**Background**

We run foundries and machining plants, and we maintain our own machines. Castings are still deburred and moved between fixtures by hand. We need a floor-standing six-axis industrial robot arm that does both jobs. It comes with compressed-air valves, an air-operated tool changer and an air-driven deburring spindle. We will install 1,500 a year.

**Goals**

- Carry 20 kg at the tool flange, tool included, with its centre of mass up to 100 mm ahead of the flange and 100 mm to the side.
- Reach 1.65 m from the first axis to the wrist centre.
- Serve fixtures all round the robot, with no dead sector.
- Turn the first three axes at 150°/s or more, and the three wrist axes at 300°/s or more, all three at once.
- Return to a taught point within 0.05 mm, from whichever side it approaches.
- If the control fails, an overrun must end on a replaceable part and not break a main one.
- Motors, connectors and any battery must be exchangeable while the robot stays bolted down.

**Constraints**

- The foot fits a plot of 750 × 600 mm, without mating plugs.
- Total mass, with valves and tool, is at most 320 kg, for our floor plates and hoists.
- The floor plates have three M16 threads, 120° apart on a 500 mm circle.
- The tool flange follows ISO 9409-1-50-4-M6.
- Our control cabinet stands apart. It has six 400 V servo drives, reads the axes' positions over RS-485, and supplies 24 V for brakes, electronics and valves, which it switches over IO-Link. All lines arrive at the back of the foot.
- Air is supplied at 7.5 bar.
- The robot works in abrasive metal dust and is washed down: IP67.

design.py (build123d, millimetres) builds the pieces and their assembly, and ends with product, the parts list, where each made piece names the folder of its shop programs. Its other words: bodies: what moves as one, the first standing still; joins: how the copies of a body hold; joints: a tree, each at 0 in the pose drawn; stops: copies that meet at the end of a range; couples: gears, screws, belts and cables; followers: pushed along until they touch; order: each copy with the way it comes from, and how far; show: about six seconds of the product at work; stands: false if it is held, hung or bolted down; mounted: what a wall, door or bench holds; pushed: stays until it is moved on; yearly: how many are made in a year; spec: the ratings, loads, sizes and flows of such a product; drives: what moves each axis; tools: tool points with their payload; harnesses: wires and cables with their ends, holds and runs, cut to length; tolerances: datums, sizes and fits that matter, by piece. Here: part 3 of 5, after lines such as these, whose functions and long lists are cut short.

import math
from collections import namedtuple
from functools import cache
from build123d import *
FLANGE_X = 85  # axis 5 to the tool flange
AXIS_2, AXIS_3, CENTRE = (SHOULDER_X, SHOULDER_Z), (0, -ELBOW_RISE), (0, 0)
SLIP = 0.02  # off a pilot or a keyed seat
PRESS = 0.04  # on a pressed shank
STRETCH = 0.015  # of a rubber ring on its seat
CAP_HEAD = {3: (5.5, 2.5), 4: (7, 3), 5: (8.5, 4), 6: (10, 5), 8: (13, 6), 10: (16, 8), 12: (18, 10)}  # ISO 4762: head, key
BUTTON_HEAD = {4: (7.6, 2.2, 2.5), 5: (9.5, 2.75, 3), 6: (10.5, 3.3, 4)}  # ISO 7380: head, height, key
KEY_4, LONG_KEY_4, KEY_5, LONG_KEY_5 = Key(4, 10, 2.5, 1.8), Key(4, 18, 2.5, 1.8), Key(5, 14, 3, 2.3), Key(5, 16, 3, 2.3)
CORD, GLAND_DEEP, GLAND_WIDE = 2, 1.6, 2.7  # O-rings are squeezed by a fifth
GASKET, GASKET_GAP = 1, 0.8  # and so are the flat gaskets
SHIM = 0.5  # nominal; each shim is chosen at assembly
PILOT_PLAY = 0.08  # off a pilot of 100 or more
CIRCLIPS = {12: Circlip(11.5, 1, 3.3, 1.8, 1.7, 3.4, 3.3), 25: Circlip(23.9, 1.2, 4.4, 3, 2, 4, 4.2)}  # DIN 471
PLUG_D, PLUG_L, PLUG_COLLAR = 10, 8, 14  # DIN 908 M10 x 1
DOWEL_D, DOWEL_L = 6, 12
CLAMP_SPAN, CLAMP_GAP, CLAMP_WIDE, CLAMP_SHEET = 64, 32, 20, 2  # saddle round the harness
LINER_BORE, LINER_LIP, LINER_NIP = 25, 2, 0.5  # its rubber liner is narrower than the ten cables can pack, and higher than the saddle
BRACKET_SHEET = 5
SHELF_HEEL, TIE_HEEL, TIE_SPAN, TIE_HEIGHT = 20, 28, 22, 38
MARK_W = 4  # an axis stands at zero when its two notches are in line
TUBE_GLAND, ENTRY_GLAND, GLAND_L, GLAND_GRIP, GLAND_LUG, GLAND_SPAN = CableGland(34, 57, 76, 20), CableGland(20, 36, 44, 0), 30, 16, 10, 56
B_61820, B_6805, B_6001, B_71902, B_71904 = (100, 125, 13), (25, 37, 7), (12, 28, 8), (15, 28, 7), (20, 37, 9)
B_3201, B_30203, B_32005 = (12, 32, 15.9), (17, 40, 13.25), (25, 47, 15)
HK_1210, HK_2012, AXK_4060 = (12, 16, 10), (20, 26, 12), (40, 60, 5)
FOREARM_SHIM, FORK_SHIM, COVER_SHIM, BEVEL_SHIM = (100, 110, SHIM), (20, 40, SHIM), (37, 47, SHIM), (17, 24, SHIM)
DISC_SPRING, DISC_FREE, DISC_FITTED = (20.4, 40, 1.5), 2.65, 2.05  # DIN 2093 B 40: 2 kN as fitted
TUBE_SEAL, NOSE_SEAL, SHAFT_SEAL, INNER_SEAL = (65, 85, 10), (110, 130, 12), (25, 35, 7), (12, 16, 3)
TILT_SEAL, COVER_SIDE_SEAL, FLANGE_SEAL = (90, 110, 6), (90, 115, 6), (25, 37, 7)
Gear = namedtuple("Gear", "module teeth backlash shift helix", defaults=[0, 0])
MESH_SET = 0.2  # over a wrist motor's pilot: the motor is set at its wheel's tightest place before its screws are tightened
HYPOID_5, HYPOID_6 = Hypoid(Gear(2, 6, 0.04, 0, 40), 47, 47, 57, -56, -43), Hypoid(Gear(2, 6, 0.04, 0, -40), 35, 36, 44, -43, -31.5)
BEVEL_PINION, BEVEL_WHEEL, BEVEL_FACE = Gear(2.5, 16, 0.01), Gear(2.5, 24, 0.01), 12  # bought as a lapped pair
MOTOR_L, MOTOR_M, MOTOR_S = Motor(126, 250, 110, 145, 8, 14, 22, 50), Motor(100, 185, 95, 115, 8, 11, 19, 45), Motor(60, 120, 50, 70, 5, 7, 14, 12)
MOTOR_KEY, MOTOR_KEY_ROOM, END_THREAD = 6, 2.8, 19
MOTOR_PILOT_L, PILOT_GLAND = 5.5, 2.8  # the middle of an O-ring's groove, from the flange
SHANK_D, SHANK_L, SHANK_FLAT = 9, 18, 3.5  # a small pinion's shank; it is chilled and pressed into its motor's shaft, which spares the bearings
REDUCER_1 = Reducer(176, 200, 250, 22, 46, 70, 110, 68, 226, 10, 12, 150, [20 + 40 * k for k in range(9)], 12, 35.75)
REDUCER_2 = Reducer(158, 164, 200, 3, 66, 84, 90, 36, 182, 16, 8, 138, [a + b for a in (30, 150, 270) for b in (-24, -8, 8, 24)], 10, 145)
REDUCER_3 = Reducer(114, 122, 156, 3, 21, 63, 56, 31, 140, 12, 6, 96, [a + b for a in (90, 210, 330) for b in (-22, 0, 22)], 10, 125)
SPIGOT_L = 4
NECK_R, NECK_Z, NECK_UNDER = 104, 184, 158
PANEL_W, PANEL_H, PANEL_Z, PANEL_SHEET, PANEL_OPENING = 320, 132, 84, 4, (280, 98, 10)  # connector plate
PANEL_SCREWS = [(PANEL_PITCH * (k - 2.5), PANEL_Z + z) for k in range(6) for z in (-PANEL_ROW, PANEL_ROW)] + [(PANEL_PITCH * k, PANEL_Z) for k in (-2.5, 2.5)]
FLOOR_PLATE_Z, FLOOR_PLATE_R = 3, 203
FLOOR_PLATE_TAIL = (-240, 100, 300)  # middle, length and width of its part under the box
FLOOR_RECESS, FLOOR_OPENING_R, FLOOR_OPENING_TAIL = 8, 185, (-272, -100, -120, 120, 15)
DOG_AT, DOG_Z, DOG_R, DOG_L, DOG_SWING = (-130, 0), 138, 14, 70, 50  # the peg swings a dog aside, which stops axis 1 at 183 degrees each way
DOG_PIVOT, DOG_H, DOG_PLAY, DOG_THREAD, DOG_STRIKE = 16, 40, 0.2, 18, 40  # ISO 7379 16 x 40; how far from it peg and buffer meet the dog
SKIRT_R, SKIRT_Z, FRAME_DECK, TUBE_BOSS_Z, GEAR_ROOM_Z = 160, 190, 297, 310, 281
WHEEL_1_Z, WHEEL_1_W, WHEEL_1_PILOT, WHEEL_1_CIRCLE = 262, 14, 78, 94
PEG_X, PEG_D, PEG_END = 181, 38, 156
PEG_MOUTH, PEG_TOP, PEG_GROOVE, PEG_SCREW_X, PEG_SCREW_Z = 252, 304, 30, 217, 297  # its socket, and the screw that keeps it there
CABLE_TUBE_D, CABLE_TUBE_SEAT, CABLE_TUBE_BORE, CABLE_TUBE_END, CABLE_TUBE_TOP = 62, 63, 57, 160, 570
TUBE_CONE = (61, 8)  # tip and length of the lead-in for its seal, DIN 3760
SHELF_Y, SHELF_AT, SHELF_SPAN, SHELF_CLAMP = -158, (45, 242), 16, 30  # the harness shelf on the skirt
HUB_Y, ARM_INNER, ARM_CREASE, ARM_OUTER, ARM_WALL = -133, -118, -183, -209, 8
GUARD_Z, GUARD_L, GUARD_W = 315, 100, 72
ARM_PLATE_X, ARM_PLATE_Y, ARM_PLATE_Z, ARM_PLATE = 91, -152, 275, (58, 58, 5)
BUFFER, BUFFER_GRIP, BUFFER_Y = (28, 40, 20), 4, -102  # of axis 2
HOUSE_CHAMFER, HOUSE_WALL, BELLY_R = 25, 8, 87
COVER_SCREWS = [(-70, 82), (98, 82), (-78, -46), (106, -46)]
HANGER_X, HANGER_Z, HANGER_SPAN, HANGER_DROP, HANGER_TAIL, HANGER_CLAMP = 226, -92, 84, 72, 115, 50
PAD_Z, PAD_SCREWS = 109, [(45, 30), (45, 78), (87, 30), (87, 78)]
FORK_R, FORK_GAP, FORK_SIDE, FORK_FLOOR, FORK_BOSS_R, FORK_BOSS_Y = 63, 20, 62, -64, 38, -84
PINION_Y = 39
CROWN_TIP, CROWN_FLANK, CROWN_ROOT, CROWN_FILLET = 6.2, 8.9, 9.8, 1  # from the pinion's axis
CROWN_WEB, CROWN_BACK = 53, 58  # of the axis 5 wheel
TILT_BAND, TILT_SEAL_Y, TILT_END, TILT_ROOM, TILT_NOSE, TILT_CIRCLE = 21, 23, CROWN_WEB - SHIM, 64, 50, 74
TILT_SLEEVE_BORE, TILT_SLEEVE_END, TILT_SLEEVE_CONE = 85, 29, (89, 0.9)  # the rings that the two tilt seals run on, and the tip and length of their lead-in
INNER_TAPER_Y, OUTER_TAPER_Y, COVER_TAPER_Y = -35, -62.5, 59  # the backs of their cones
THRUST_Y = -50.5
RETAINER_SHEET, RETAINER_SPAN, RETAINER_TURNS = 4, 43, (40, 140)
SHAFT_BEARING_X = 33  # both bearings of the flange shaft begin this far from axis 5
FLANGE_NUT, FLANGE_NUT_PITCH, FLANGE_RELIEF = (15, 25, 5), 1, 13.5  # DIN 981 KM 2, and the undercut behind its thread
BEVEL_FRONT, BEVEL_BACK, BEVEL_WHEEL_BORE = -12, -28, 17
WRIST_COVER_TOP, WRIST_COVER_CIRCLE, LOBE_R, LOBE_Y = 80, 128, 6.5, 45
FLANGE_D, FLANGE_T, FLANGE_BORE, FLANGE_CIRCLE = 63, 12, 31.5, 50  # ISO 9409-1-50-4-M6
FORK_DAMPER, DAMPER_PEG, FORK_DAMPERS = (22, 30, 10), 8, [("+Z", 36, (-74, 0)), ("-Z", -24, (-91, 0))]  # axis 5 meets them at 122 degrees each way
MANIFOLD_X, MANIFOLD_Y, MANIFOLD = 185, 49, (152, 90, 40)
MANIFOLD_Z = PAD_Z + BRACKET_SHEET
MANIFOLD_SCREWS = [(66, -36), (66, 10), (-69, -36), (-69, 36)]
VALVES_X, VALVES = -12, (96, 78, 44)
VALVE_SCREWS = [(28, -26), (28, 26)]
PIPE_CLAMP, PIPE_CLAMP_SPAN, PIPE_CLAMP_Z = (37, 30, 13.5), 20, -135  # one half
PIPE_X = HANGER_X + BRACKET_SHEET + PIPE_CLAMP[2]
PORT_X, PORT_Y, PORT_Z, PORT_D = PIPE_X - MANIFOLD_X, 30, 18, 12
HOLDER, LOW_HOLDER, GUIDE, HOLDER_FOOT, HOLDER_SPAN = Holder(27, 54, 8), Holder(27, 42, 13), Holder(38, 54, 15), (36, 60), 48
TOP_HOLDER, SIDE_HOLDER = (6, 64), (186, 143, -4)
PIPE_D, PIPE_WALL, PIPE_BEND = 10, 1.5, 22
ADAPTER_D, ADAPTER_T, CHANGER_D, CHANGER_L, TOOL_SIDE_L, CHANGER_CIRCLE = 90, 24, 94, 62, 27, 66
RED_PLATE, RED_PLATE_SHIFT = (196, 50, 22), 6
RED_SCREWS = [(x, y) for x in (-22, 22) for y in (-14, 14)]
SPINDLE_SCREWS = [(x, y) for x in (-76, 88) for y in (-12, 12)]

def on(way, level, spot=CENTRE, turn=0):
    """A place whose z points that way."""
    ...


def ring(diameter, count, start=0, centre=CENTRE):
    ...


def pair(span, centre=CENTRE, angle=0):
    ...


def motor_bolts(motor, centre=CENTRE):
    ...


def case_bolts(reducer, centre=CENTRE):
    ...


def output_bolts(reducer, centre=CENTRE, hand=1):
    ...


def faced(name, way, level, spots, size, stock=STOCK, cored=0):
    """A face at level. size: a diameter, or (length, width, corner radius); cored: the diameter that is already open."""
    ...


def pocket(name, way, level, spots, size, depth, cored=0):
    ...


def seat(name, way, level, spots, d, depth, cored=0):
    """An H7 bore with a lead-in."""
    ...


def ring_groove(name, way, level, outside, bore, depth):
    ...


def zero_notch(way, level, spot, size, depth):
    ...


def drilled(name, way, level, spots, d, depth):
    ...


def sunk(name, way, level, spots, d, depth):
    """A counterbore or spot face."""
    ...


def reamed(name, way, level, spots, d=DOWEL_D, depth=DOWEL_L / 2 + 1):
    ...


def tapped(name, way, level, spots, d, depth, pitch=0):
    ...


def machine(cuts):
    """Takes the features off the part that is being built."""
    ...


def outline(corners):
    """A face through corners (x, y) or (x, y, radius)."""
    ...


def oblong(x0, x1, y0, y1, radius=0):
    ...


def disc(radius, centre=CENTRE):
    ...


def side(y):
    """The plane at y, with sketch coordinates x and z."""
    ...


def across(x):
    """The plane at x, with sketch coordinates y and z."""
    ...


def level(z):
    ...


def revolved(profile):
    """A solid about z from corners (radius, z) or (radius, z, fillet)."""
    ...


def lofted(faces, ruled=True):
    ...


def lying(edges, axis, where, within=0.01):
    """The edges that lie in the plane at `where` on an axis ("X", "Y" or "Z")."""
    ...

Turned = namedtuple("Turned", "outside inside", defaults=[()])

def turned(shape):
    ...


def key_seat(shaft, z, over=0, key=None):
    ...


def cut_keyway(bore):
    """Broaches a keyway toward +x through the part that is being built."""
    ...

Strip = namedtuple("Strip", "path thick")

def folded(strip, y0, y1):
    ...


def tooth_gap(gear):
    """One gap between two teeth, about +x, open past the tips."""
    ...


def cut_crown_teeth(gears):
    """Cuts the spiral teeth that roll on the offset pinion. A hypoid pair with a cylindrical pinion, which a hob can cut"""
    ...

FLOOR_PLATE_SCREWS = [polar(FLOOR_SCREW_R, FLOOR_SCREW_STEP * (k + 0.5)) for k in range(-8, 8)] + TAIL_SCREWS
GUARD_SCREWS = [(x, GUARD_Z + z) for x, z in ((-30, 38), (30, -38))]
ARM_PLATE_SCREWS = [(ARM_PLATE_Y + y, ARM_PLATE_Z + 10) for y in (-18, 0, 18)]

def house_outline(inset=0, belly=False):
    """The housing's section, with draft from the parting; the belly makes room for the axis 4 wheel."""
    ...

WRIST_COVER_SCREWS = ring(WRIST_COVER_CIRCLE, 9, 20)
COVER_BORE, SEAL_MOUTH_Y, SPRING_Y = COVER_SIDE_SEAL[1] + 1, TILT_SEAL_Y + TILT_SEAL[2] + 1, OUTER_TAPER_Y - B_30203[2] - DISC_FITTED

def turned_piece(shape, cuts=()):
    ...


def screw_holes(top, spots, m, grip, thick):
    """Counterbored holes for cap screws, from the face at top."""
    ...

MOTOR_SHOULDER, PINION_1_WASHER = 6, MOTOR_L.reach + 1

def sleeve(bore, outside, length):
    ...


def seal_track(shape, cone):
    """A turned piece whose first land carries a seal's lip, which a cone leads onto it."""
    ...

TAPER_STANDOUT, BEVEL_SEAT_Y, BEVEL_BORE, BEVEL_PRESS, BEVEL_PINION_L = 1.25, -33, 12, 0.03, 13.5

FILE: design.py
CROWN_FACE, CROWN_RELIEF, CUP_Y = -PINION_Y - CROWN_TIP, -49.5, INNER_TAPER_Y - B_30203[2]
CROWN_HUB, CROWN_HUB_Y = 26, CUP_Y + TAPER_STANDOUT - SHIM
TILT_D, TILT_FLAT, TILT_HUB = 84, 46, 62
CROWN_SCREWS = ring(TILT_CIRCLE, 6, 30)
STAY_W, STAY_SCREWS, SWIVEL_SCREW = 22, pair(20), 20
TILT_CROWN = Turned((-COVER_TAPER_Y - B_32005[2], (B_32005[0] + PRESS / 2, -COVER_TAPER_Y), (31, -CROWN_BACK), (100, 3 - CROWN_BACK), (2 * HYPOID_5.outer, CROWN_FACE)),
                    (-COVER_TAPER_Y - B_32005[2], (0, -CROWN_WEB), (TILT_D, CROWN_RELIEF), (2 * HYPOID_5.inner, CROWN_FACE)))
TILT_CROWN_CUTS = [drilled("screws", "+Z", -CROWN_WEB, CROWN_SCREWS, 5.5, CROWN_BACK - CROWN_WEB + 1)]
TURN_CROWN = Turned((OUTER_TAPER_Y, (CROWN_HUB, OUTER_TAPER_Y + 1), (76, -56), (2 * HYPOID_6.outer, CROWN_FACE)), (OUTER_TAPER_Y, (B_30203[0], CROWN_HUB_Y), (2 * HYPOID_6.inner, CROWN_FACE)))
TURN_CROWN_CUTS = [ring_groove("relief inside the teeth", "+Z", CROWN_HUB_Y, 2 * HYPOID_6.inner, CROWN_HUB, CROWN_HUB_Y - CROWN_RELIEF),
                   ring_groove("thrust bearing seat", "+Z", CROWN_RELIEF, TILT_HUB + 2, CROWN_HUB, CROWN_RELIEF - THRUST_Y + AXK_4060[2])]


def make_axis_5_crown_wheel():
    with BuildPart() as wheel:
        add(turned(TILT_CROWN))
        machine(TILT_CROWN_CUTS)
        cut_crown_teeth(HYPOID_5)
    return wheel.part


def make_crown_shim():
    with BuildPart() as shim:
        extrude(disc(TILT_D / 2 - 0.25) - disc(TILT_ROOM / 2), SHIM)
        pierce(CROWN_SCREWS, 5.5)
    return shim.part

def make_axis_6_crown_wheel():
    with BuildPart() as wheel:
        add(turned(TURN_CROWN))
        machine(TURN_CROWN_CUTS)
        cut_keyway(B_30203[0])
        cut_crown_teeth(HYPOID_6)
    return wheel.part


# The inner taper bearing and the thrust bearing under the crown wheel are drawn against each other, and so hold this shaft square in the tilt housing as its trunnion
BEVEL_KEYS = ((B_30203[0], (OUTER_TAPER_Y + CROWN_HUB_Y) / 2), (BEVEL_BORE, BEVEL_SEAT_Y + 6.5))
BEVEL_SHAFT = Turned((OUTER_TAPER_Y - B_30203[2] + TAPER_STANDOUT, (B_30203[0] + PRESS / 2, INNER_TAPER_Y), (23, BEVEL_SEAT_Y), (BEVEL_BORE + BEVEL_PRESS, BEVEL_SEAT_Y + BEVEL_PINION_L)))
BEVEL_SHAFT_CUTS = [key_seat(d, y, PRESS / 2) for d, y in BEVEL_KEYS]


def make_bevel_shaft():
    return turned_piece(BEVEL_SHAFT, BEVEL_SHAFT_CUTS)


TILT_HOUSING = Turned((THRUST_Y - AXK_4060[2] + 0.5, (AXK_4060[0] - 0.1, THRUST_Y), (TILT_HUB, -TILT_SLEEVE_END), (TILT_SLEEVE_BORE + 2 * PRESS, -TILT_BAND), (108, TILT_BAND),
                       (TILT_SLEEVE_BORE + 2 * PRESS, TILT_SLEEVE_END), (TILT_D - SLIP, TILT_END)),
                      (THRUST_Y - AXK_4060[2] + 0.5, (35, CUP_Y), (B_30203[1], INNER_TAPER_Y - 1.5), (54, -25), (TILT_ROOM, TILT_END)))
TILT_MARK_X = 20
TILT_HOUSING_CUTS = [
    pocket("room for the bevel wheel's rim", "+Z", TILT_END, pair(46, (-17, 0), 90), 21, TILT_END + 22),
    *[faced("flat", way, at, [CENTRE], (2 * TILT_BAND + 24, 2 * TILT_BAND + 24, 10.5), 9) for way, at in (("+X", TILT_NOSE), ("-X", -TILT_NOSE), ("-Y", -TILT_FLAT), ("+Y", TILT_FLAT))],
    seat("front bearing and seal", "+X", TILT_NOSE, [CENTRE], B_71904[1], TILT_NOSE - SHAFT_BEARING_X),
    pocket("shaft way", "+X", SHAFT_BEARING_X, [CENTRE], 32, 8),
    seat("rear bearing and cap", "-X", -TILT_NOSE, [CENTRE], B_71902[1], TILT_NOSE - SHAFT_BEARING_X),
    pocket("shaft way", "-X", -SHAFT_BEARING_X, [CENTRE], 24, 6),
    tapped("oil plug", "-Y", -TILT_FLAT, [CENTRE], PLUG_D, 19, 1),
    tapped("calibration thread", "-Y", -TILT_FLAT, [(TILT_MARK_X, 0)], 6, 10),
    zero_notch("+X", TILT_NOSE, (0, -TILT_BAND - 2.5), (MARK_W, 8), 2),
    tapped("rotation stop screws", "+Y", TILT_FLAT, STAY_SCREWS, 5, 9),
    tapped("crown wheel screws", "+Z", TILT_END, CROWN_SCREWS, 5, 12),
]


def make_tilt_housing():
    return turned_piece(TILT_HOUSING, TILT_HOUSING_CUTS)


COVER_RIM_Y, COVER_GLAND, COVER_FLOOR = FORK_SIDE + 7, FORK_SIDE - PILOT_GLAND, COVER_TAPER_Y + B_32005[2] + SHIM
COVER_PILOT, COVER_ROOM_Y = COVER_BORE - PILOT_PLAY, CROWN_BACK + 6.5
COVER_PLUG = (-37, 0)
WRIST_COVER = Turned((FORK_SIDE - 6, (COVER_PILOT, COVER_GLAND - GLAND_WIDE / 2), (COVER_BORE - 2 * GLAND_DEEP, COVER_GLAND + GLAND_WIDE / 2), (COVER_PILOT, FORK_SIDE),
                      (WRIST_COVER_CIRCLE + 2 * LOBE_R + 2, COVER_RIM_Y), (112, WRIST_COVER_TOP)),
                     (FORK_SIDE - 6, (104, COVER_ROOM_Y), (B_32005[1], COVER_FLOOR), (COVER_SHIM[0], COVER_FLOOR + 1), (0, WRIST_COVER_TOP)))
WRIST_COVER_CUTS = [drilled("screws", "+Z", COVER_RIM_Y, WRIST_COVER_SCREWS, 4.5, COVER_RIM_Y - FORK_SIDE + 1),
                    tapped("oil plug", "+Z", WRIST_COVER_TOP, [COVER_PLUG], PLUG_D, WRIST_COVER_TOP - COVER_ROOM_Y + 2, 1)]


def cover_outline():
    with BuildSketch() as sketch:
        add(Rot(0, 0, 180) * disc(FORK_R))
        with Locations(*WRIST_COVER_SCREWS):
            Circle(LOBE_R)
        fillet([v for v in sketch.vertices() if abs(math.hypot(v.X, v.Y) - FORK_R) < 0.001], 9)
    return sketch.face()


def make_wrist_cover():
    with BuildPart() as cover:
        add(turned(WRIST_COVER))
        extrude(cover_outline(), WRIST_COVER_TOP, mode=Mode.INTERSECT)
        machine(WRIST_COVER_CUTS)
    return cover.part


# The bevel wheel's press fit alone holds 110 Nm. The two angular contact bearings stand back to back; the rear one stops 1 short of the shoulder, so that the nut preloads them with 300 N
SHAFT_NUT_X, BEVEL_KEY_X = -SHAFT_BEARING_X - B_71902[2], (BEVEL_FRONT + BEVEL_BACK) / 2 - 0.5
FLANGE_SCREWS, FLANGE_DOWEL = ring(FLANGE_CIRCLE, 4, 45), (0, FLANGE_CIRCLE / 2)
FLANGE_SHAFT = Turned((SHAFT_NUT_X - 7, (FLANGE_NUT[0], SHAFT_NUT_X - 0.5), (FLANGE_RELIEF, SHAFT_NUT_X + 1.5), (B_71902[0], 1 - SHAFT_BEARING_X), (BEVEL_WHEEL_BORE + BEVEL_PRESS, BEVEL_FRONT + SHIM),
                       (B_71904[0], SHAFT_BEARING_X + B_71904[2]), (FLANGE_SEAL[0], FLANGE_X - FLANGE_T), (FLANGE_D, FLANGE_X)), (SHAFT_NUT_X - 7, (0, FLANGE_X - 6), (FLANGE_BORE, FLANGE_X)))
FLANGE_SHAFT_CUTS = [tapped("tool screws", "+Z", FLANGE_X, FLANGE_SCREWS, 6, FLANGE_T + 2), reamed("tool dowel", "+Z", FLANGE_X, [FLANGE_DOWEL]),
                     zero_notch("+Z", FLANGE_X, (-FLANGE_D / 2 - 2, 0), (8, MARK_W), FLANGE_T + 1), key_seat(BEVEL_WHEEL_BORE, BEVEL_KEY_X, PRESS / 2, LONG_KEY_5)]


def make_flange_shaft():
    return turned_piece(FLANGE_SHAFT, FLANGE_SHAFT_CUTS)


# It bears the drive's peak at 350 MPa; in a crash at speed it bends before the castings break, and is renewed
PEG = Turned((PEG_END, (PEG_D - 0.2, PEG_SCREW_Z - 3.5), (PEG_GROOVE, PEG_SCREW_Z + 3), (PEG_D - 1, PEG_TOP)))
CABLE_TUBE = Turned((CABLE_TUBE_END, (TUBE_SEAL[0], GEAR_ROOM_Z), (CABLE_TUBE_SEAT + 2 * PRESS, TUBE_BOSS_Z), (CABLE_TUBE_D, CABLE_TUBE_TOP)), (CABLE_TUBE_END, (CABLE_TUBE_BORE, CABLE_TUBE_TOP)))


def make_stop_peg():
    return turned_piece(PEG)


DOG = (DOG_L + DOG_R, 2 * DOG_R, DOG_R - 1)
DOG_MIDDLE, DOG_TOP = ((DOG_R - DOG_L) / 2, 0), DOG_H - DOG_PLAY
DOG_CUTS = [seat("pivot", "+Z", DOG_TOP, [CENTRE], DOG_PIVOT, DOG_H + 0.5)]


def make_stop_dog():
    with BuildPart() as dog:
        with BuildSketch():
            with Locations(DOG_MIDDLE):
                RectangleRounded(*DOG)
        extrude(amount=DOG_TOP)
        machine(DOG_CUTS)
    return dog.part


def make_cable_tube():
    return seal_track(CABLE_TUBE, TUBE_CONE)


# ======== Sheet pieces, each with its underside on z = 0

def pierce(spots, d, plane=Plane.XY):
    extrude([plane * disc(d / 2, spot) for spot in spots], BRACKET_SHEET + 1, both=True, mode=Mode.SUBTRACT)


CLAMP_LEG, CLAMP_TOP = (CLAMP_GAP + CLAMP_SHEET) / 2, CLAMP_GAP + CLAMP_SHEET / 2
CLAMP = Strip([(-CLAMP_SPAN / 2 - 9, CLAMP_SHEET / 2), (-CLAMP_LEG, CLAMP_SHEET / 2, 2), (-CLAMP_LEG, CLAMP_TOP, 5), (CLAMP_LEG, CLAMP_TOP, 5), (CLAMP_LEG, CLAMP_SHEET / 2, 2),
               (CLAMP_SPAN / 2 + 9, CLAMP_SHEET / 2)], CLAMP_SHEET)


def make_cable_clamp():
    with BuildPart() as clamp:
        add(folded(CLAMP, -CLAMP_WIDE, CLAMP_WIDE))
        with BuildSketch():
            RectangleRounded(2 * CLAMP.path[-1][0], CLAMP_WIDE, 6)
        extrude(amount=2 * CLAMP_GAP, mode=Mode.INTERSECT)
        pierce(pair(CLAMP_SPAN), 5.5)
        pierce(pair(8), 3.5, level(CLAMP_TOP))
    return clamp.part


def angle_strip(toe, heel, rise, thick=BRACKET_SHEET, radius=BRACKET_SHEET):
    return Strip([(toe, thick / 2), (-heel, thick / 2, radius), (-heel, rise)], thick)


TIE_BRACKET = angle_strip(9, TIE_HEEL, TIE_HEIGHT + 10)
SHELF, HANGER = angle_strip(10, SHELF_HEEL, SHELF_CLAMP + 12), angle_strip(8, HANGER_DROP, -HANGER_TAIL)
SHELF_TOP, HANGER_TOP = -SHELF_HEEL - BRACKET_SHEET / 2, -HANGER_DROP + BRACKET_SHEET / 2
SHELF_CUTS = [tapped("clamp screws", "-X", SHELF_TOP, pair(CLAMP_SPAN, (0, SHELF_CLAMP)), 5, BRACKET_SHEET + 2)]
HANGER_CLAMP_Y, HANGER_EAR = -28, 144
PIPE_Z = MANIFOLD_Z + PORT_Z
FITTING_H, FITTING_GRIP, UNION_L = 22, 14, 18
PIPE = [(PIPE_X, MANIFOLD_Y + MANIFOLD[1] / 2 + FITTING_H - FITTING_GRIP, PIPE_Z), (PIPE_X, 156, PIPE_Z), (PIPE_X, 108, -236), (200, 100, -226)]
PIPE_LEAN = math.degrees(math.atan2(PIPE[1][1] - PIPE[2][1], PIPE[1][2] - PIPE[2][2]))
PIPE_CLAMP_AT = (PIPE[2][1] + (PIPE_CLAMP_Z - PIPE[2][2]) * math.tan(math.radians(PIPE_LEAN)), PIPE_CLAMP_Z)
PIPE_CLAMP_SCREWS, PIPE_CLAMP_SUNK = pair(PIPE_CLAMP_SPAN, PIPE_CLAMP_AT, -PIPE_LEAN), 2
HANGER_CUTS = [tapped("clamp screws", "-X", HANGER_TOP - BRACKET_SHEET, pair(CLAMP_SPAN, (-HANGER_CLAMP_Y, -HANGER_CLAMP), 90), 5, BRACKET_SHEET + 2),
               tapped("pipe clamp screws", "+Z", BRACKET_SHEET, [(z - HANGER_Z, -y) for y, z in PIPE_CLAMP_SCREWS], 5, BRACKET_SHEET + 2)]


def make_tie_bracket():
    """On the tray: the harness is tied to it through its slot, and lies free from here to the top of the cable tube"""
    with BuildPart() as bracket:
        add(folded(TIE_BRACKET, -19, 19))
        extrude(across(-TIE_HEEL) * oblong(-7, 7, TIE_HEIGHT - 12, TIE_HEIGHT - 4, 3), BRACKET_SHEET, both=True, mode=Mode.SUBTRACT)
        pierce(pair(TIE_SPAN, angle=90), 5.5)
    return bracket.part


def make_harness_shelf():
    with BuildPart() as shelf:
        add(folded(SHELF, -42, 42))
        pierce(pair(SHELF_SPAN, angle=90), 6.6)
        machine(SHELF_CUTS)
    return shelf.part


def make_harness_hanger():
    with BuildPart() as hanger:
        add(folded(HANGER, -51, 51))
        extrude(Pos(PIPE_CLAMP_Z - HANGER_Z, 0) * oblong(-17, 17, -HANGER_EAR, 0, 5), BRACKET_SHEET)  # the ear for the air pipe's clamp
        pierce(pair(HANGER_SPAN, angle=90) + [(-26, 34), (-40, 40), (-49, 24), (-49, -28)], 6.6)
        machine(HANGER_CUTS)
    return hanger.part


# The carrier's x points to the robot's right and its y forward
CARRIER = angle_strip(-4, SIDE_HOLDER[1] - BRACKET_SHEET / 2, SIDE_HOLDER[2] - PAD_Z - 32)
CARRIER_CUTS = [tapped("manifold screws", "+Z", BRACKET_SHEET, [(-MANIFOLD_Y - y, MANIFOLD_X + x) for x, y in MANIFOLD_SCREWS], 5, BRACKET_SHEET + 2),
                tapped("holder screws", "-X", -SIDE_HOLDER[1], pair(HOLDER_SPAN, (SIDE_HOLDER[0], SIDE_HOLDER[2] - PAD_Z), 90), 5, BRACKET_SHEET + 2)]


def make_valve_carrier():
    back, front, tab = TOP_HOLDER[0] - 26, MANIFOLD_X + MANIFOLD[0] / 2, SIDE_HOLDER[0]
    with BuildPart() as carrier:
        add(folded(CARRIER, back - 1, front + 1))
        extrude(outline([(-32, back, 6), (-98, back, 6), (-98, tab - 24, 4), (-SIDE_HOLDER[1] - 5, tab - 24), (-SIDE_HOLDER[1] - 5, tab + 22), (-94, tab + 22, 4), (-94, front, 3), (-4, front, 3), (-4, 80, 20), (-32, 10, 20)]),
                200, both=True, mode=Mode.INTERSECT)
        pierce([(-y, x) for x, y in PAD_SCREWS], 9)
        pierce([(-y, x) for x, y in pair(HOLDER_SPAN, TOP_HOLDER, 90)], 5.5)
        machine(CARRIER_CUTS)
    return carrier.part


COUNTERSINK = 9


@cache
def make_bearing_retainer():
    """It takes a pinion's thrust from the outer ring of its ball bearing"""
    with BuildPart() as retainer:
        with BuildSketch():
            add(outline([(32, 0, 6.5), (0, 25, 16), (-32, 0, 6.5), (0, -25, 16)]))
            Circle(B_3201[1] / 2 - 2.5, mode=Mode.SUBTRACT)
        extrude(amount=RETAINER_SHEET)
        with Locations(*[(x, y, RETAINER_SHEET) for x, y in pair(RETAINER_SPAN)]):
            CounterSinkHole(4.5 / 2, COUNTERSINK / 2, counter_sink_angle=90)
    return retainer.part


def make_cable_guard():
    with BuildPart() as guard:
        with BuildSketch():
            RectangleRounded(GUARD_W + 6, GUARD_L, 6)
        extrude(amount=CLAMP_SHEET)
        pierce([(x, z - GUARD_Z) for x, z in GUARD_SCREWS], 5.5)
    return guard.part


ARM_PLATE_HOLES = [(y - ARM_PLATE_Y, z - ARM_PLATE_Z) for y, z in ARM_PLATE_SCREWS]


def make_arm_plate():
    with BuildPart() as plate:
        with BuildSketch():
            RectangleRounded(*ARM_PLATE[:2], 3)
        extrude(amount=ARM_PLATE[2])
        with Locations(*[(x, y, ARM_PLATE[2]) for x, y in ARM_PLATE_HOLES]):
            CounterSinkHole(4.5 / 2, COUNTERSINK / 2, counter_sink_angle=90)
    return plate.part


BOARD, STANDOFF = (150, 80, 1.6), 10
BOARD_HOLES = [(x, y) for x in (-70, 0, 70) for y in (-35, 35)]
RESOLVER_CORES = [("GND", "black"), ("EXC{}", "red"), ("SIN{}_N", "blue"), ("SIN{}_P", "yellow"), ("COS{}_P", "green"), ("COS{}_N", "white"), ("SCREEN", "grey")]  # three pairs, and the screen's drain wire
BATTERY, BATTERY_SPAN = (56, 54, 28), 68

# The tray's x points up, its y to the robot's right and its z forward from the connector plate
TRAY_SHEET, TRAY_HEEL, TRAY_L, TRAY_W, TRAY_DROP, TRAY_SCREWS = 4, 15, 135, 256, 27, [(0, -100), (0, 0), (0, 100)]
TRAY, TRAY_TOP = angle_strip(7, TRAY_HEEL, TRAY_L, TRAY_SHEET, TRAY_SHEET), TRAY_SHEET / 2 - TRAY_HEEL
BOARD_AT, BATTERY_AT, TIE_AT = (50, 90), (-84, 46), (-111, 116)
BOARD_POSTS, BATTERY_SCREWS = [(BOARD_AT[0] + x, BOARD_AT[1] + y) for x, y in BOARD_HOLES], pair(BATTERY_SPAN, BATTERY_AT)
TRAY_CUTS = [tapped("board posts and battery screws", "+X", TRAY_TOP, BOARD_POSTS + BATTERY_SCREWS, 3, TRAY_SHEET + 2),
             tapped("tie bracket screws", "+X", TRAY_TOP, pair(TIE_SPAN, TIE_AT, 90), 5, TRAY_SHEET + 2)]


def make_board_tray():
    """Board, battery and the harness's tie come out with the connector plate while the robot stays bolted down: the bow in the drum pays out"""
    with BuildPart() as tray:
        add(folded(TRAY, -TRAY_W / 2, TRAY_W / 2))
        pierce(TRAY_SCREWS, 4.5)
        machine(TRAY_CUTS)
    return tray.part


def bottom_outline():
    middle, length, width = FLOOR_PLATE_TAIL
    with BuildSketch() as sketch:
        Circle(FLOOR_PLATE_R)
        add(oblong(middle - length / 2, 0, -width / 2, width / 2, 12))
        with Locations(*FLOOR_PLATE_SCREWS):
            Circle(6.6 / 2, mode=Mode.SUBTRACT)
    return sketch.face()


def make_bottom_plate():
    with BuildPart() as plate:
        extrude(bottom_outline(), FLOOR_PLATE_Z)
    return plate.part


def make_bottom_gasket():
    with BuildPart() as gasket:
        with BuildSketch():
            add(bottom_outline())
            add([disc(FLOOR_OPENING_R), oblong(*FLOOR_OPENING_TAIL)], mode=Mode.SUBTRACT)
        extrude(amount=GASKET)
    return gasket.part


def make_motor_cover_gasket():
    with BuildPart() as gasket:
        with BuildSketch():
            add(house_outline())
            add(house_outline(HOUSE_WALL) - [disc(9, spot) for spot in COVER_SCREWS], mode=Mode.SUBTRACT)
        extrude(amount=GASKET)
        pierce(COVER_SCREWS, 6.6)
    return gasket.part


# On the connector plate x is the robot's left and y points down
POWER_AT, POWER_SCREWS, POWER_WINDOW, POWER_FLANGE = (84, 0), [(x, y) for x in (-51.5, 51.5) for y in (-16, 16)], (86, 35), (113, 43)  # housing size 16 B
ROUND_SOCKETS, ROUND_SCREWS, ROUND_WINDOW = [(-112, 0), (8, 0)], ring(28, 4, 45), 20
AIR_AT, EARTH_AT, BUTTONS_AT = (-24, 0), (82, -33), [(-120 + 24 * k, -35) for k in range(6)]
EARTH_BAR, EARTH_SPAN, EARTH_WAYS = (112, 12, 10), 100, [6 * (k - 6.5) for k in range(14)]
BUTTON_GUARD, BUTTON_GUARD_AT = (172, 27, 4), (-60, -35)
BUTTON_GUARD_SCREWS = pair(156, BUTTON_GUARD_AT)
POWER_BOLTS = [(POWER_AT[0] + x, POWER_AT[1] + y) for x, y in POWER_SCREWS]
ROUND_BOLTS = [(u + x, v + y) for u, v in ROUND_SOCKETS for x, y in ROUND_SCREWS]
CONNECTOR_PLATE_CUTS = [tapped("power socket, guard and tray", "+Z", PANEL_SHEET, POWER_BOLTS + BUTTON_GUARD_SCREWS + [(y, TRAY_DROP) for _, y in TRAY_SCREWS], 4, PANEL_SHEET + 2),
                        tapped("round sockets", "+Z", PANEL_SHEET, ROUND_BOLTS, 3, PANEL_SHEET + 2)]


def panel_outline():
    with BuildSketch() as sketch:
        RectangleRounded(PANEL_W, PANEL_H, 8)
        with Locations(*[(y, z - PANEL_Z) for y, z in PANEL_SCREWS]):
            Circle(6.6 / 2, mode=Mode.SUBTRACT)
    return sketch.face()


def make_connector_plate():
    with BuildPart() as plate:
        with BuildSketch():
            add(panel_outline())
            with Locations(POWER_AT):
                RectangleRounded(*POWER_WINDOW, 2, mode=Mode.SUBTRACT)
        extrude(amount=PANEL_SHEET)
        pierce(pair(EARTH_SPAN, EARTH_AT), 6.6)
        pierce(ROUND_SOCKETS, ROUND_WINDOW)
        pierce([AIR_AT, *BUTTONS_AT], 16.2)
        machine(CONNECTOR_PLATE_CUTS)
    return plate.part


def make_button_guard():
    """The brake buttons lie below its face, so that only a finger reaches them"""
    with BuildPart() as guard:
        with BuildSketch():
            with Locations(BUTTON_GUARD_AT):
                RectangleRounded(*BUTTON_GUARD)
        extrude(amount=PANEL_SHEET)
        pierce(BUTTONS_AT, 19)
        pierce(BUTTON_GUARD_SCREWS, 4.5)
    return guard.part


def make_connector_gasket():
    with BuildPart() as gasket:
        with BuildSketch():
            add(panel_outline())
            RectangleRounded(*PANEL_OPENING, mode=Mode.SUBTRACT)
        extrude(amount=GASKET)
    return gasket.part


def make_measurement_board():
    with BuildPart() as board:
        with BuildSketch():
            Rectangle(*BOARD[:2])
        extrude(amount=BOARD[2])
        pierce(BOARD_HOLES, 3.2)
    return board.part


# ======== Valve gear and tool

# Air from the pipe enters on the left and leaves at the top, for the hose to the valves
MANIFOLD_GRIP = 30
MANIFOLD_CUTS = [
    *screw_holes(MANIFOLD[2], MANIFOLD_SCREWS, 5, MANIFOLD_GRIP, MANIFOLD[2]),
    tapped("valve screws", "+Z", MANIFOLD[2], [(VALVES_X + x, y) for x, y in VALVE_SCREWS], 4, 11),
    tapped("air out", "+Z", MANIFOLD[2], [(PORT_X, PORT_Y)], PORT_D, 10, 1.5),
    drilled("air way", "+Z", MANIFOLD[2], [(PORT_X, PORT_Y)], 8, MANIFOLD[2] - PORT_Z + 5),
    tapped("air in", "+Y", MANIFOLD[1] / 2, [(PORT_X, PORT_Z)], PORT_D, 10, 1.5),
    pocket("label recess", "-Y", -MANIFOLD[1] / 2, [(-16, MANIFOLD[2])], (16, 34, 4.2), 6),
    tapped("accessory threads", "-Y", -MANIFOLD[1] / 2, [(-40, 12), (-40, 26), (18, 18), (40, 18), (56, 18)], 5, 8),
]


def make_manifold():
    with BuildPart() as block:
        Box(*MANIFOLD, align=(Align.CENTER, Align.CENTER, Align.MIN))
        machine(MANIFOLD_CUTS)
    return block.part


def make_air_pipe():
    with BuildPart() as pipe:
        with BuildLine() as way:
            FilletPolyline(*PIPE, radius=PIPE_BEND)
        with BuildSketch(Plane(PIPE[0], z_dir=(0, 1, 0))):
            Circle(PIPE_D / 2)
            Circle(PIPE_D / 2 - PIPE_WALL, mode=Mode.SUBTRACT)
        sweep(path=way.wire())
    return pipe.part


CHANGER_TURN, ADAPTER_GRIP, CHANGER_PILOT = -30, 15, 34
ADAPTER = Turned((-5, (FLANGE_BORE - 2 * SLIP, 0), (ADAPTER_D, ADAPTER_T)), (-5, (20, ADAPTER_T - 4), (CHANGER_PILOT, ADAPTER_T)))
CHANGER_SCREWS = ring(CHANGER_CIRCLE, 4, 45 + CHANGER_TURN)
ADAPTER_CUTS = [*screw_holes(ADAPTER_T, FLANGE_SCREWS, 6, ADAPTER_GRIP, ADAPTER_T), tapped("changer screws", "+Z", ADAPTER_T, CHANGER_SCREWS, 5, 12), reamed("dowel", "-Z", 0, [FLANGE_DOWEL])]


def make_flange_adapter():
    return turned_piece(ADAPTER, ADAPTER_CUTS)


STAY_HOLES = [*STAY_SCREWS, (FLANGE_X + ADAPTER_T + SWIVEL_SCREW, 0)]


def make_rotation_stop():
    """Under the wrist: it keeps the changer's swivel and its hoses from turning with axis 6"""
    with BuildPart() as stay:
        extrude(oblong(STAY_SCREWS[1][0] - 7, STAY_HOLES[2][0] + 7, -STAY_W / 2, STAY_W / 2, 5), BRACKET_SHEET)
        pierce(STAY_HOLES, 5.5)
    return stay.part


RED_GRIP = 15
TOOL_PLATE_CUTS = [*screw_holes(RED_PLATE[2], RED_SCREWS, 5, RED_GRIP, RED_PLATE[2]), drilled("spindle screws", "+Z", RED_PLATE[2], SPINDLE_SCREWS, 5.5, RED_PLATE[2] + 1)]
RED_CORNER = 7


def make_tool_plate():
    with BuildPart() as plate:
        with BuildSketch():
            with Locations((RED_PLATE_SHIFT, 0)):
                RectangleRounded(*RED_PLATE[:2], RED_CORNER)
        extrude(amount=RED_PLATE[2])
        machine(TOOL_PLATE_CUTS)
    return plate.part


# ======== Bought parts

def hexagon(flats, z):
    return level(z) * outline(ring(flats / math.cos(math.radians(30)), 6))


def rod(d, z0, z1):
    return revolved([(0, z0), (d / 2, z0), (d / 2, z1), (0, z1)])


def washer(bore, outside, thick):
    return revolved([(bore / 2, 0), (outside / 2, 0), (outside / 2, thick), (bore / 2, thick)])


def socket_screw(m, length, head, key, deep):
    with BuildPart() as screw:
        add(revolved([(0, -length), (m / 2 - 0.4, -length), (m / 2, 0.4 - length), *head, (0, head[-1][1])]))
        extrude(hexagon(key, head[-1][1]), -deep, mode=Mode.SUBTRACT)
    return screw.part


@cache
def cap_screw(m, length):
    head, key = CAP_HEAD[m]
    return socket_screw(m, length, [(m / 2, 0), (head / 2, 0), (head / 2, 0.9 * m), (0.45 * head, m)], key, 0.55 * m)


@cache
def button_screw(m, length):
    head, high, key = BUTTON_HEAD[m]
    return socket_screw(m, length, [(m / 2, 0), (head / 2, 0), (head / 2, 0.15 * high), (0.42 * head, 0.6 * high), (0.25 * head, high)], key, 0.6 * high)


def countersunk_screw(m, length):
    return socket_screw(m, length, [(m / 2, (m - COUNTERSINK) / 2), (COUNTERSINK / 2, 0)], 2.5, 1.8)


def shoulder_screw():
    shank = DOG_PIVOT / 2 - SLIP
    return socket_screw(12, DOG_THREAD, [(6, 0), (shank, 0), (shank, DOG_H), (12, DOG_H), (12, DOG_H + 9), (11, DOG_H + 10)], 8, 6)


@cache
def oil_plug():
    return socket_screw(PLUG_D, PLUG_L, [(PLUG_D / 2, 0), (PLUG_COLLAR / 2, 0), (PLUG_COLLAR / 2, 3)], 5, 5)


@cache
def dowel(length=DOWEL_L):
    return turned(Turned((0, (DOWEL_D, length))))


def parallel_key(size):
    """Its underside on x = 0, its length along z."""
    with BuildPart() as key:
        with BuildSketch(Plane.YZ):
            SlotOverall(size.long, size.wide, rotation=90)
        extrude(amount=size.wide)
    return key.part


@cache
def circlip(shaft):
    clip = CIRCLIPS[shaft]
    inner, aside = clip.groove / 2, (clip.gap + clip.wide) / 2
    down = math.sqrt((inner + clip.lug - clip.hole) ** 2 - aside**2)
    with BuildPart() as ring_:
        with BuildSketch() as flat:
            with Locations((0, 0.2 * clip.back)):
                Circle(inner + 0.8 * clip.back)
            with Locations(*pair(2 * aside, (0, -0.6 * inner))):
                Rectangle(clip.wide, inner + clip.lug, align=(Align.CENTER, Align.MAX))
            Circle(inner + clip.lug, mode=Mode.INTERSECT)
            Circle(inner, mode=Mode.SUBTRACT)
            Rectangle(clip.gap, inner + 2 * clip.lug, align=(Align.CENTER, Align.MAX), mode=Mode.SUBTRACT)
            fillet(flat.vertices(), 0.15 * clip.back)
            with Locations(*pair(2 * aside, (0, -down))):
                Circle(clip.hole / 2, mode=Mode.SUBTRACT)
        extrude(amount=clip.thick)
    return ring_.part


@cache
def ball_ring(bearing, which):
    """A ring of a sealed ball bearing; the balls are drawn as a bead on the outer ring that runs in the inner ring's groove."""
    bore, outside, width = bearing
    land, ball = bore / 2 + 0.15 * (outside - bore), min(0.13 * (outside - bore), 0.3 * width)
    with BuildPart() as ring_:
        with BuildSketch(Plane.XZ):
            if which == "inner":
                add(outline([(bore / 2 + 0.4, 0), (land, 0), (land, width), (bore / 2 + 0.4, width), (bore / 2, width - 0.4), (bore / 2, 0.4)]))
            else:
                rim = outside / 2 + bore / 2 - land
                add(outline([(land + 0.05, 0.4), (rim, 0.4), (rim, 0), (outside / 2 - 0.4, 0), (outside / 2, 0.4), (outside / 2, width - 0.4), (outside / 2 - 0.4, width),
                             (rim, width), (rim, width - 0.4), (land + 0.05, width - 0.4)]))
            with Locations((land + ball / 2, width / 2)):
                Circle(ball + 0.03 * (which == "inner"), mode=Mode.SUBTRACT if which == "inner" else Mode.ADD)
        revolve(axis=Axis.Z)
    return ring_.part


@cache
def taper_ring(bearing, which):
    """The cup's back is on z = 0; the cone carries the rollers."""
    bore, outside, width = bearing
    track = lambda z: outside / 2 - 4.5 + z * math.tan(math.radians(14))
    if which == "outer":
        cup = width - 2.25
        return revolved([(track(0), 0), (outside / 2 - 0.5, 0), (outside / 2, 0.5), (outside / 2, cup), (track(cup), cup)])
    return revolved([(bore / 2 + 0.5, TAPER_STANDOUT), (track(TAPER_STANDOUT) - 0.02, TAPER_STANDOUT), (track(width - 2) - 0.02, width - 2), (bore / 2 + 4, width), (bore / 2 + 0.5, width),
                     (bore / 2, width - 0.5), (bore / 2, TAPER_STANDOUT + 0.5)])


@cache
def thrust_ring(bearing, which):
    """The washer that stands still is on z = 0; cage and needles are drawn as one with the other."""
    bore, outside, width = bearing
    return washer(bore, outside, 1) if which == "outer" else Pos(0, 0, 1 + SLIP) * washer(bore, outside, width - 1 - SLIP)


def lock_nut(m, outside, width):
    """It bears on z = 0."""
    with BuildPart() as body:
        add(revolved([(m / 2, 0), (outside / 2 - 2, 0), (outside / 2, 1.2), (outside / 2, width), (m / 2, width)]))
        with BuildSketch():
            with PolarLocations(outside / 2, 4):
                Rectangle(4, 4)
        extrude(amount=width, mode=Mode.SUBTRACT)
    return body.part


def disc_spring():
    (bore, outside, thick), rim = DISC_SPRING, DISC_SPRING[1] / 2 - 0.1
    return revolved([(bore / 2, 0), (bore / 2 + 1, 0), (rim, DISC_FITTED - thick), (rim, DISC_FITTED), (outside / 2 - 1, DISC_FITTED), (bore / 2, thick)])


def needle_bearing(bearing):
    """A drawn cup, with the play that is left once its bore has closed it."""
    bore, outside, width = bearing
    return turned(sleeve(bore + 2 * SLIP, outside, width))


def gland(pilot, flange):
    """The groove for an O-ring in a pilot that begins at flange."""
    return Pos(0, 0, flange + PILOT_GLAND - GLAND_WIDE / 2) * washer(pilot - 2 * GLAND_DEEP, pilot + 1, GLAND_WIDE)


def lip_seal(seal):
    """The air side is z = 0."""
    r, high, wide = seal[0] / 2, (seal[1] - seal[0]) / 2, seal[2]
    section = [(0.9, 0), (1, 0.1), (1, 0.9), (0.9, 1), (0.72, 1), (0.72, 0.3), (0.34, 0.3), (0.34, 0.95), (0.2, 0.95), (0, 0.74), (0, 0.66), (0.16, 0.3), (0.16, 0)]
    return revolved([(r + a * high, b * wide) for a, b in section])


def hub_seal(reducer, outside):
    """A V-ring on the reducer's collar, with its lip on the arm's hub."""
    inner = (reducer.carrier / 2 + 3) * (1 - STRETCH)
    return revolved([(inner, 0.6), (outside / 2 - 8, 0.6), (outside / 2 - 6, 0), (outside / 2, 0), (outside / 2, reducer.flange_from), (inner, reducer.flange_from)])

def end_cap():
    return turned(Turned((0, (B_71902[1], 4)), (0, (0, 1.5), (B_71902[1] - 4, 4))))


def buffer_block(size):
    with BuildPart() as block:
        with BuildSketch():
            RectangleRounded(*size[:2], 3)
        extrude(amount=size[2])
        fillet(lying(block.edges(), "Z", size[2]), 1.5)
    return block.part


def wrist_damper():
    return buffer_block(FORK_DAMPER) + rod(DAMPER_PEG + 2 * PRESS, -DAMPER_PEG, 0)


def screwed_buffer(size):
    with BuildPart() as buffer:
        add(buffer_block(size))
        machine(screw_holes(size[2], [CENTRE], 6, BUFFER_GRIP, size[2]))
    return buffer.part


def bevel_gear(gear, mate, bore, hub, front, back):
    """A straight bevel gear with its apex at the origin and its hub toward -z; a tooth stands on +x."""
    cone = math.atan2(gear.teeth, mate.teeth)
    slant = gear.module * math.hypot(gear.teeth, mate.teeth) / 2
    virtual = Gear(gear.module, gear.teeth / math.cos(cone), gear.backlash)
    toe = 1 - BEVEL_FACE / slant
    at = lambda out, k=1: (k * (slant * math.sin(cone) + out * math.cos(cone)), k * (out * math.sin(cone) - slant * math.cos(cone)))
    heel = Plane((0, 0, -slant / math.cos(cone)), x_dir=(math.cos(cone), 0, math.sin(cone)), z_dir=(-math.sin(cone), 0, math.cos(cone)))
    section = heel * tooth_gap(virtual)
    gap = lofted([section.transform_geometry(Matrix([[k, 0, 0, 0], [0, k, 0, 0], [0, 0, k, 0]])) for k in (toe - 0.03, 1.02)])
    rim, dish = at(-1.6 * gear.module), at(-1.5 * gear.module, toe)
    with BuildPart() as wheel:
        add(revolved([(bore / 2 + 0.4, front), (min(dish[0] - 1, hub / 2), front), dish, at(gear.module, toe), at(gear.module), rim, (hub / 2, rim[1]), (hub / 2, back),
                      (bore / 2 + 0.4, back), (bore / 2, back + 0.4), (bore / 2, front - 0.4)]))
        cut_keyway(bore)
        add([Rot(0, 0, 360 * (k + 0.5) / gear.teeth) * gap for k in range(gear.teeth)], mode=Mode.SUBTRACT)
    return wheel.part


# ---- Servo motors: the flange's face is z = 0 and the shaft points to +z

MOTOR_LID = 10  # it closes the corner flutes of the two main motors
TERMINAL_BOX, SOCKET_H, BOX_TOP = (38, 40, 74), 14, {MOTOR_L: -22, MOTOR_M: 10}


def motor_sockets(motor):
    """The places of the power and the resolver socket's mouths."""
    if motor == MOTOR_S:
        return [on("-Z", -motor.length - 7, (x, 17)) for x in (-9, 9)]
    return [on("+Y", BOX_TOP[motor] + SOCKET_H, (-(motor.square + TERMINAL_BOX[0]) / 2, z)) for z in (-50, -84)]


def motor_rooms(motor):
    """Diameter and ends of the rooms for rotor, brake and resolver."""
    return [(round(d * motor.square), -round(a * motor.length), -round(b * motor.length)) for d, a, b in ((0.5, 0.62, 0.1), (0.66, 0.8, 0.67), (0.45, 0.95, 0.86))]


@cache
def motor_stator(motor):
    half, notch = motor.square / 2, motor.circle / math.sqrt(8) - CAP_HEAD[motor.bolt][0] / 2 - 0.6
    cap, lid = round(0.78 * motor.length), motor.length - MOTOR_LID * (motor == MOTOR_L)
    stages = [(0, motor.flange, 0, 0), (motor.flange, cap, -1, notch - 2), (cap, lid, 0, notch), (lid, motor.length, 0.5, 0)]
    with BuildPart() as stator:
        for start, end, grow, cut in (stage for stage in stages if stage[1] > stage[0]):
            with BuildSketch(level(-start)):
                RectangleRounded(2 * (half + grow), 2 * (half + grow), half / 10)
                if cut:
                    add([Rot(0, 0, a) * oblong(cut, 2 * half, cut, 2 * half, motor.bolt * 0.8) for a in range(0, 360, 90)], mode=Mode.SUBTRACT)
                    fillet([v for v in vertices() if max(abs(v.X), abs(v.Y)) > half + grow - 0.01], half / 20)
            extrude(amount=start - end)
        fillet(lying(stator.edges(), "Z", -motor.length), half / 25)
        if motor == MOTOR_L:
            add([Pos(*spot) * rod(CAP_HEAD[motor.bolt][0] + 1, -motor.length, -lid) for spot in motor_bolts(motor)], mode=Mode.SUBTRACT)  # the ways of screws and key
        add(turned(Turned((-2, (motor.pilot - SLIP, MOTOR_PILOT_L)))))
        add(gland(motor.pilot + MESH_SET * (motor == MOTOR_S), 0), mode=Mode.SUBTRACT)
        add([Pos(*spot) * rod(1.1 * motor.bolt, -motor.flange, 0) for spot in motor_bolts(motor)], mode=Mode.SUBTRACT)
        if motor == MOTOR_S:
            for mouth, wide in zip(motor_sockets(motor), (6.7, 8.2)):
                extrude(mouth * oblong(-wide - 1, wide + 1, -4.7, 4.7), -7)
                extrude(mouth * oblong(-wide, wide, -3.7, 3.7), -6.5, mode=Mode.SUBTRACT)
        else:
            extrude(side(BOX_TOP[motor]) * oblong(-half - TERMINAL_BOX[0], -half + 3, -30 - TERMINAL_BOX[2], -30, 4), TERMINAL_BOX[1])
            add([mouth * Pos(0, 0, -SOCKET_H) * turned(Turned((0, (d, SOCKET_H)), (0, (0, SOCKET_H - 2), (d - 3, SOCKET_H)))) for mouth, d in zip(motor_sockets(motor), (26, 15))])
        add([rod(*room) for room in motor_rooms(motor)] + [rod(journal(motor) + 0.05, motor_rooms(motor)[2][1], MOTOR_PILOT_L + 1)], mode=Mode.SUBTRACT)
    return stator.part


def journal(motor):
    return motor.shaft + (0 if motor == MOTOR_S else 6)


@cache
def motor_rotor(motor):
    (d, back, front), _, (_, tail, _) = motor_rooms(motor)
    with BuildPart() as rotor:
        add([rod(d - 1, back + 0.05, front - 0.05), rod(journal(motor), tail + 1, MOTOR_SHOULDER), turned(Turned((0, (motor.shaft, motor.reach))))])
        if motor == MOTOR_S:
            floor = motor.reach - SHANK_L - 1
            add(turned(Turned((floor, (SHANK_D, motor.reach - 0.6), (SHANK_D + 1, motor.reach + 1)))) - rod(SHANK_D, floor, floor + 8), mode=Mode.SUBTRACT)
            extrude(level(floor) * (disc(SHANK_D / 2) - oblong(SHANK_FLAT + SLIP, 9, -9, 9)), 8, mode=Mode.SUBTRACT)
        else:
            with BuildSketch(across(motor.shaft / 2 - 2)):
                with Locations((0, (motor.reach + MOTOR_SHOULDER) / 2)):
                    SlotOverall(32, MOTOR_KEY, rotation=90)
            extrude(amount=4.5)
            machine([tapped("end screw", "+Z", motor.reach, [CENTRE], 8, END_THREAD)])
    return rotor.part


@cache
def motor_insert(motor, room):
    """The brake (room 1) or the resolver (room 2)."""
    d, back, front = motor_rooms(motor)[room]
    return turned(Turned((back, (d, front)), (back, (journal(motor) + 1, front))))


# ---- Cycloidal reducers: the output face is z = 0

CASE_GRIP = {REDUCER_1.flange: 24, REDUCER_2.flange: 20, REDUCER_3.flange: 11}
OUTPUT_THREAD, DRAW_GRIP, CENTRE_GEAR_TOP = 22, 14, WHEEL_1_Z - NECK_Z


def pin_ring(reducer):
    """Where the case's ring of pins lies between the two halves of the carrier."""
    return reducer.carrier / 2 - 8, reducer.length / 2 - 2, reducer.length / 2 + 16


def reducer_case(reducer):
    inner, (waist, low, high), end = reducer.carrier / 2 + 0.04, pin_ring(reducer), reducer.length
    pilot, rim, grip = (reducer.body - PILOT_PLAY) / 2, reducer.flange / 2, CASE_GRIP[reducer.flange]
    collar = pilot if reducer == REDUCER_1 else reducer.carrier / 2 + 3
    with BuildPart() as case:
        add(revolved([(inner, 1), (collar, 1), (collar, reducer.flange_from), (rim - 1, reducer.flange_from), (rim, reducer.flange_from + 1), (rim, reducer.flange_to - 2), (rim - 2, reducer.flange_to),
                      (pilot, reducer.flange_to), (pilot, end - 1), (pilot - 1, end), (inner, end), (inner, high), (waist + 1, high), (waist + 1, low), (inner, low)]))
        add(gland(reducer.body, reducer.flange_to), mode=Mode.SUBTRACT)
        head = reducer.flange_to - grip
        add([Pos(*spot) * rod(1.1 * reducer.case_bolt, head, reducer.flange_to) for spot in case_bolts(reducer)], mode=Mode.SUBTRACT)
        add([Pos(*spot) * rod(CAP_HEAD[reducer.case_bolt][0] + 1, 0, head) for spot in case_bolts(reducer)], mode=Mode.SUBTRACT)
    return case.part


def reducer_carrier(reducer):
    outer, (waist, low, high), end, bore, spigot = reducer.carrier / 2, pin_ring(reducer), reducer.length - 1, reducer.bore / 2, (reducer.spigot - 2 * SLIP) / 2
    inside = [(55, end), (55, 62), (40.05, 62), (40.05, 52.05), (45, 52.05), (45, 44.95), (bore, 44.95)] if reducer == REDUCER_1 else [(bore, end)]
    with BuildPart() as carrier:
        add(revolved([(bore, -SPIGOT_L), (spigot - 0.5, -SPIGOT_L), (spigot, 0.5 - SPIGOT_L), (spigot, 0), (outer, 0), (outer, low - 0.04), (waist, low - 0.04), (waist, high + 0.04),
                      (outer, high + 0.04), (outer, end), *inside]))
        add([Pos(*spot) * rod(reducer.out_bolt, 0, OUTPUT_THREAD) for spot in output_bolts(reducer)], mode=Mode.SUBTRACT)
        add(washer(*(reducer.spigot + 2 * CORD + way * GLAND_WIDE for way in (-1, 1)), GLAND_DEEP), mode=Mode.SUBTRACT)
    return carrier.part


def centre_gear():
    """The hollow input of reducer 1."""
    top = CENTRE_GEAR_TOP
    shape = Turned((45, (88, 52), (80, 64), (106, top), (WHEEL_1_PILOT - SLIP, top + 6)), (45, (REDUCER_1.bore, top + 6)))
    return turned_piece(shape, [sunk("wheel screws", "+Z", top, ring(WHEEL_1_CIRCLE, 6), 6, 12)])


def draw_seat(motor, face):
    """Where the head of the screw lies that draws an input gear onto its motor's shaft."""
    return face - HUB_Y - motor.reach - 1 - DRAW_GRIP


def input_gear(reducer, motor, face):
    end, web = face - HUB_Y - MOTOR_SHOULDER, draw_seat(motor, face)
    with BuildPart() as gear:
        add(turned(Turned((8, (reducer.bore - 2, end)), (8, (14.5, web), (9, web + DRAW_GRIP), (motor.shaft, end)))))
        extrude(level(end) * oblong(0, motor.shaft / 2 + MOTOR_KEY_ROOM, -MOTOR_KEY / 2, MOTOR_KEY / 2), web + DRAW_GRIP - end, mode=Mode.SUBTRACT)
    return gear.part


# ---- In the base

SOCKET_FLANGE, SOCKET_BACK = 3, -14
EARTH_NUT = (6, 10, 5.2)  # ISO 4032 M6


def earth_bar():
    """Each way takes one wire, under a screw of its own."""
    _, wide, high = EARTH_BAR
    with BuildPart() as bar:
        Box(*EARTH_BAR, align=(Align.CENTER, Align.CENTER, Align.MIN))
        add([on("+Y", wide / 2, (x, high - 4)) * rod(5, 0, 3) for x in EARTH_WAYS])
        with Locations(*[(x, 0, high) for x in EARTH_WAYS]):
            Hole(2, high - 2)
        with Locations(*[(x, y, high) for x, y in pair(EARTH_SPAN)]):
            Hole(6.6 / 2)
    return bar.part


def power_socket():
    with BuildPart() as socket:
        for (length, width), z0, z1, inset, mode in ((POWER_FLANGE, 0, SOCKET_FLANGE, 0, Mode.ADD), (POWER_WINDOW, SOCKET_BACK, 28, 1, Mode.ADD), (POWER_WINDOW, 14, 34, 7, Mode.SUBTRACT)):
            with BuildSketch(level(z0)):
                RectangleRounded(length - inset, width - inset, 3)
            extrude(amount=z1 - z0, mode=mode)
        pierce(POWER_SCREWS, 4.5)
    return socket.part


def round_socket():
    with BuildPart() as socket:
        extrude(oblong(-13.5, 13.5, -13.5, 13.5, 3), SOCKET_FLANGE)
        add(turned(Turned((SOCKET_BACK, (ROUND_WINDOW - 0.5, 8), (21, 22)), (SOCKET_BACK, (0, 10), (17, 22)))))
        pierce(ROUND_SCREWS, 3.2)
    return socket.part


def air_bulkhead():
    with BuildPart() as bulkhead:
        add(rod(16, -20, 16))
        extrude(hexagon(19, 0), 5)
        add(rod(8, -20, 16), mode=Mode.SUBTRACT)
    return bulkhead.part


def brake_button():
    return revolved([(0, -26), (7, -26), (7, -15), (8, -15), (8, 0), (9, 0), (9, 1), (8, 2), (6, 2), (6, 2.3), (0, 2.3)])


def nut(m, flats, high):
    with BuildPart() as body:
        extrude(hexagon(flats, 0), high)
        pierce([CENTRE], m)
    return body.part


def standoff():
    with BuildPart() as post:
        extrude(hexagon(5.5, 0), STANDOFF)
        add(rod(3, -6, 0))
        add(rod(3, STANDOFF - 6, STANDOFF), mode=Mode.SUBTRACT)
    return post.part


def battery():
    with BuildPart() as pack:
        Box(*BATTERY, align=(Align.CENTER, Align.CENTER, Align.MIN))
        fillet(pack.edges().filter_by(Axis.X).group_by(Axis.Z)[-1], 12)
        extrude(oblong(-BATTERY_SPAN / 2 - 5, BATTERY_SPAN / 2 + 5, -7, 7, 4), SOCKET_FLANGE)
        pierce(pair(BATTERY_SPAN), 3.4)
    return pack.part


def tube_bush():
    """It lines the cable tube's lower mouth, which is z = 0."""
    bore, seat_ = CABLE_TUBE_BORE / 2 - 1.5, CABLE_TUBE_BORE / 2 + PRESS
    return revolved([(bore, -8, 5), (TUBE_SEAL[0] / 2 + 0.5, -8), (TUBE_SEAL[0] / 2 + 0.5, 0), (seat_, 0), (seat_, 20), (bore, 20, 1)])


@cache
def clamp_liner():
    """Its lips hold it in the saddle and cover the steel's edges; the slit is closed as fitted."""
    half, end_ = CLAMP_GAP / 2, CLAMP_WIDE / 2 + LINER_LIP
    with BuildPart() as liner:
        for y, length, wide, high in ((CLAMP_WIDE / 2, CLAMP_WIDE, half, CLAMP_GAP + LINER_NIP), *((y, LINER_LIP, half + 1, CLAMP_GAP + 1.5) for y in (end_, -CLAMP_WIDE / 2))):
            extrude(side(y) * outline([(-wide, 0), (wide, 0), (wide, high, 5.5), (-wide, high, 5.5)]), length)
        mouth = [(0, end_ + 1), (LINER_BORE / 2 + 2.5, end_ + 1), (LINER_BORE / 2, end_ - 3, 6)]
        add(on("+Y", 0, (0, half)) * revolved(mouth + [(r, -z, *rest) for r, z, *rest in reversed(mouth)]), mode=Mode.SUBTRACT)
    return liner.part


def gland_screw(size):
    """Where the screw lies that draws the halves together, as x and z."""
    return size.outside / 2 + 5.5, (GLAND_L - size.skirt) / 2 + 3


@cache
def gland_half(size):
    """The half on +y, drawn as one with its rubber insert; z = 0 is the tube's end or the wall. The halves stand a little apart, so that the screws squeeze."""
    (x, z), rim = gland_screw(size), size.outside / 2
    foot = [(CABLE_TUBE_D / 2, 0), (CABLE_TUBE_D / 2, -size.skirt)] if size.skirt else []
    with BuildPart() as half:
        extrude(side(0) * oblong(-x - 6, x + 6, z - 7, z + 7, 3), GLAND_LUG, both=True)
        if not size.skirt:
            extrude(oblong(-12, 12, 0, GLAND_SPAN / 2 + 7, 6), BRACKET_SHEET)
            pierce([(0, GLAND_SPAN / 2)], 5.5)
        add(rod(size.outside - 2, -size.skirt, GLAND_L), mode=Mode.SUBTRACT)
        add(revolved([(size.mouth / 2, 0), *foot, (rim, -size.skirt), (rim, GLAND_L, 4), (size.bundle / 2, GLAND_L, 2), (size.bundle / 2, GLAND_L - GLAND_GRIP, 4)]))
        split(bisect_by=side(0.2), keep=Keep.BOTTOM)
        add([on("+Y", 0, spot) * rod(d, 0, GLAND_LUG) for spot, d in (((x, z), 5.5), ((-x, z), 5))], mode=Mode.SUBTRACT)
    return half.part


# ---- Valve gear and tool

def fitting(tube):
    with BuildPart() as body:
        add(turned(Turned((-7, (PORT_D, 0), (tube + 6, FITTING_H)))))
        extrude(hexagon(17, 0), 6)
        add([rod(6, -7, FITTING_H), rod(tube, FITTING_H - FITTING_GRIP, FITTING_H)], mode=Mode.SUBTRACT)
    return body.part


ELBOW_MOUTH = on("+Y", 14, (0, 14))


def elbow_fitting():
    with BuildPart() as body:
        add([turned(Turned((-7, (PORT_D, 0), (14, FITTING_H)))), ELBOW_MOUTH * turned(Turned((-14, (12, 0))))])
        extrude(hexagon(17, 0), 6)
        add([rod(6, -7, FITTING_H - 4), ELBOW_MOUTH * rod(5, -14, 0)], mode=Mode.SUBTRACT)
    return body.part
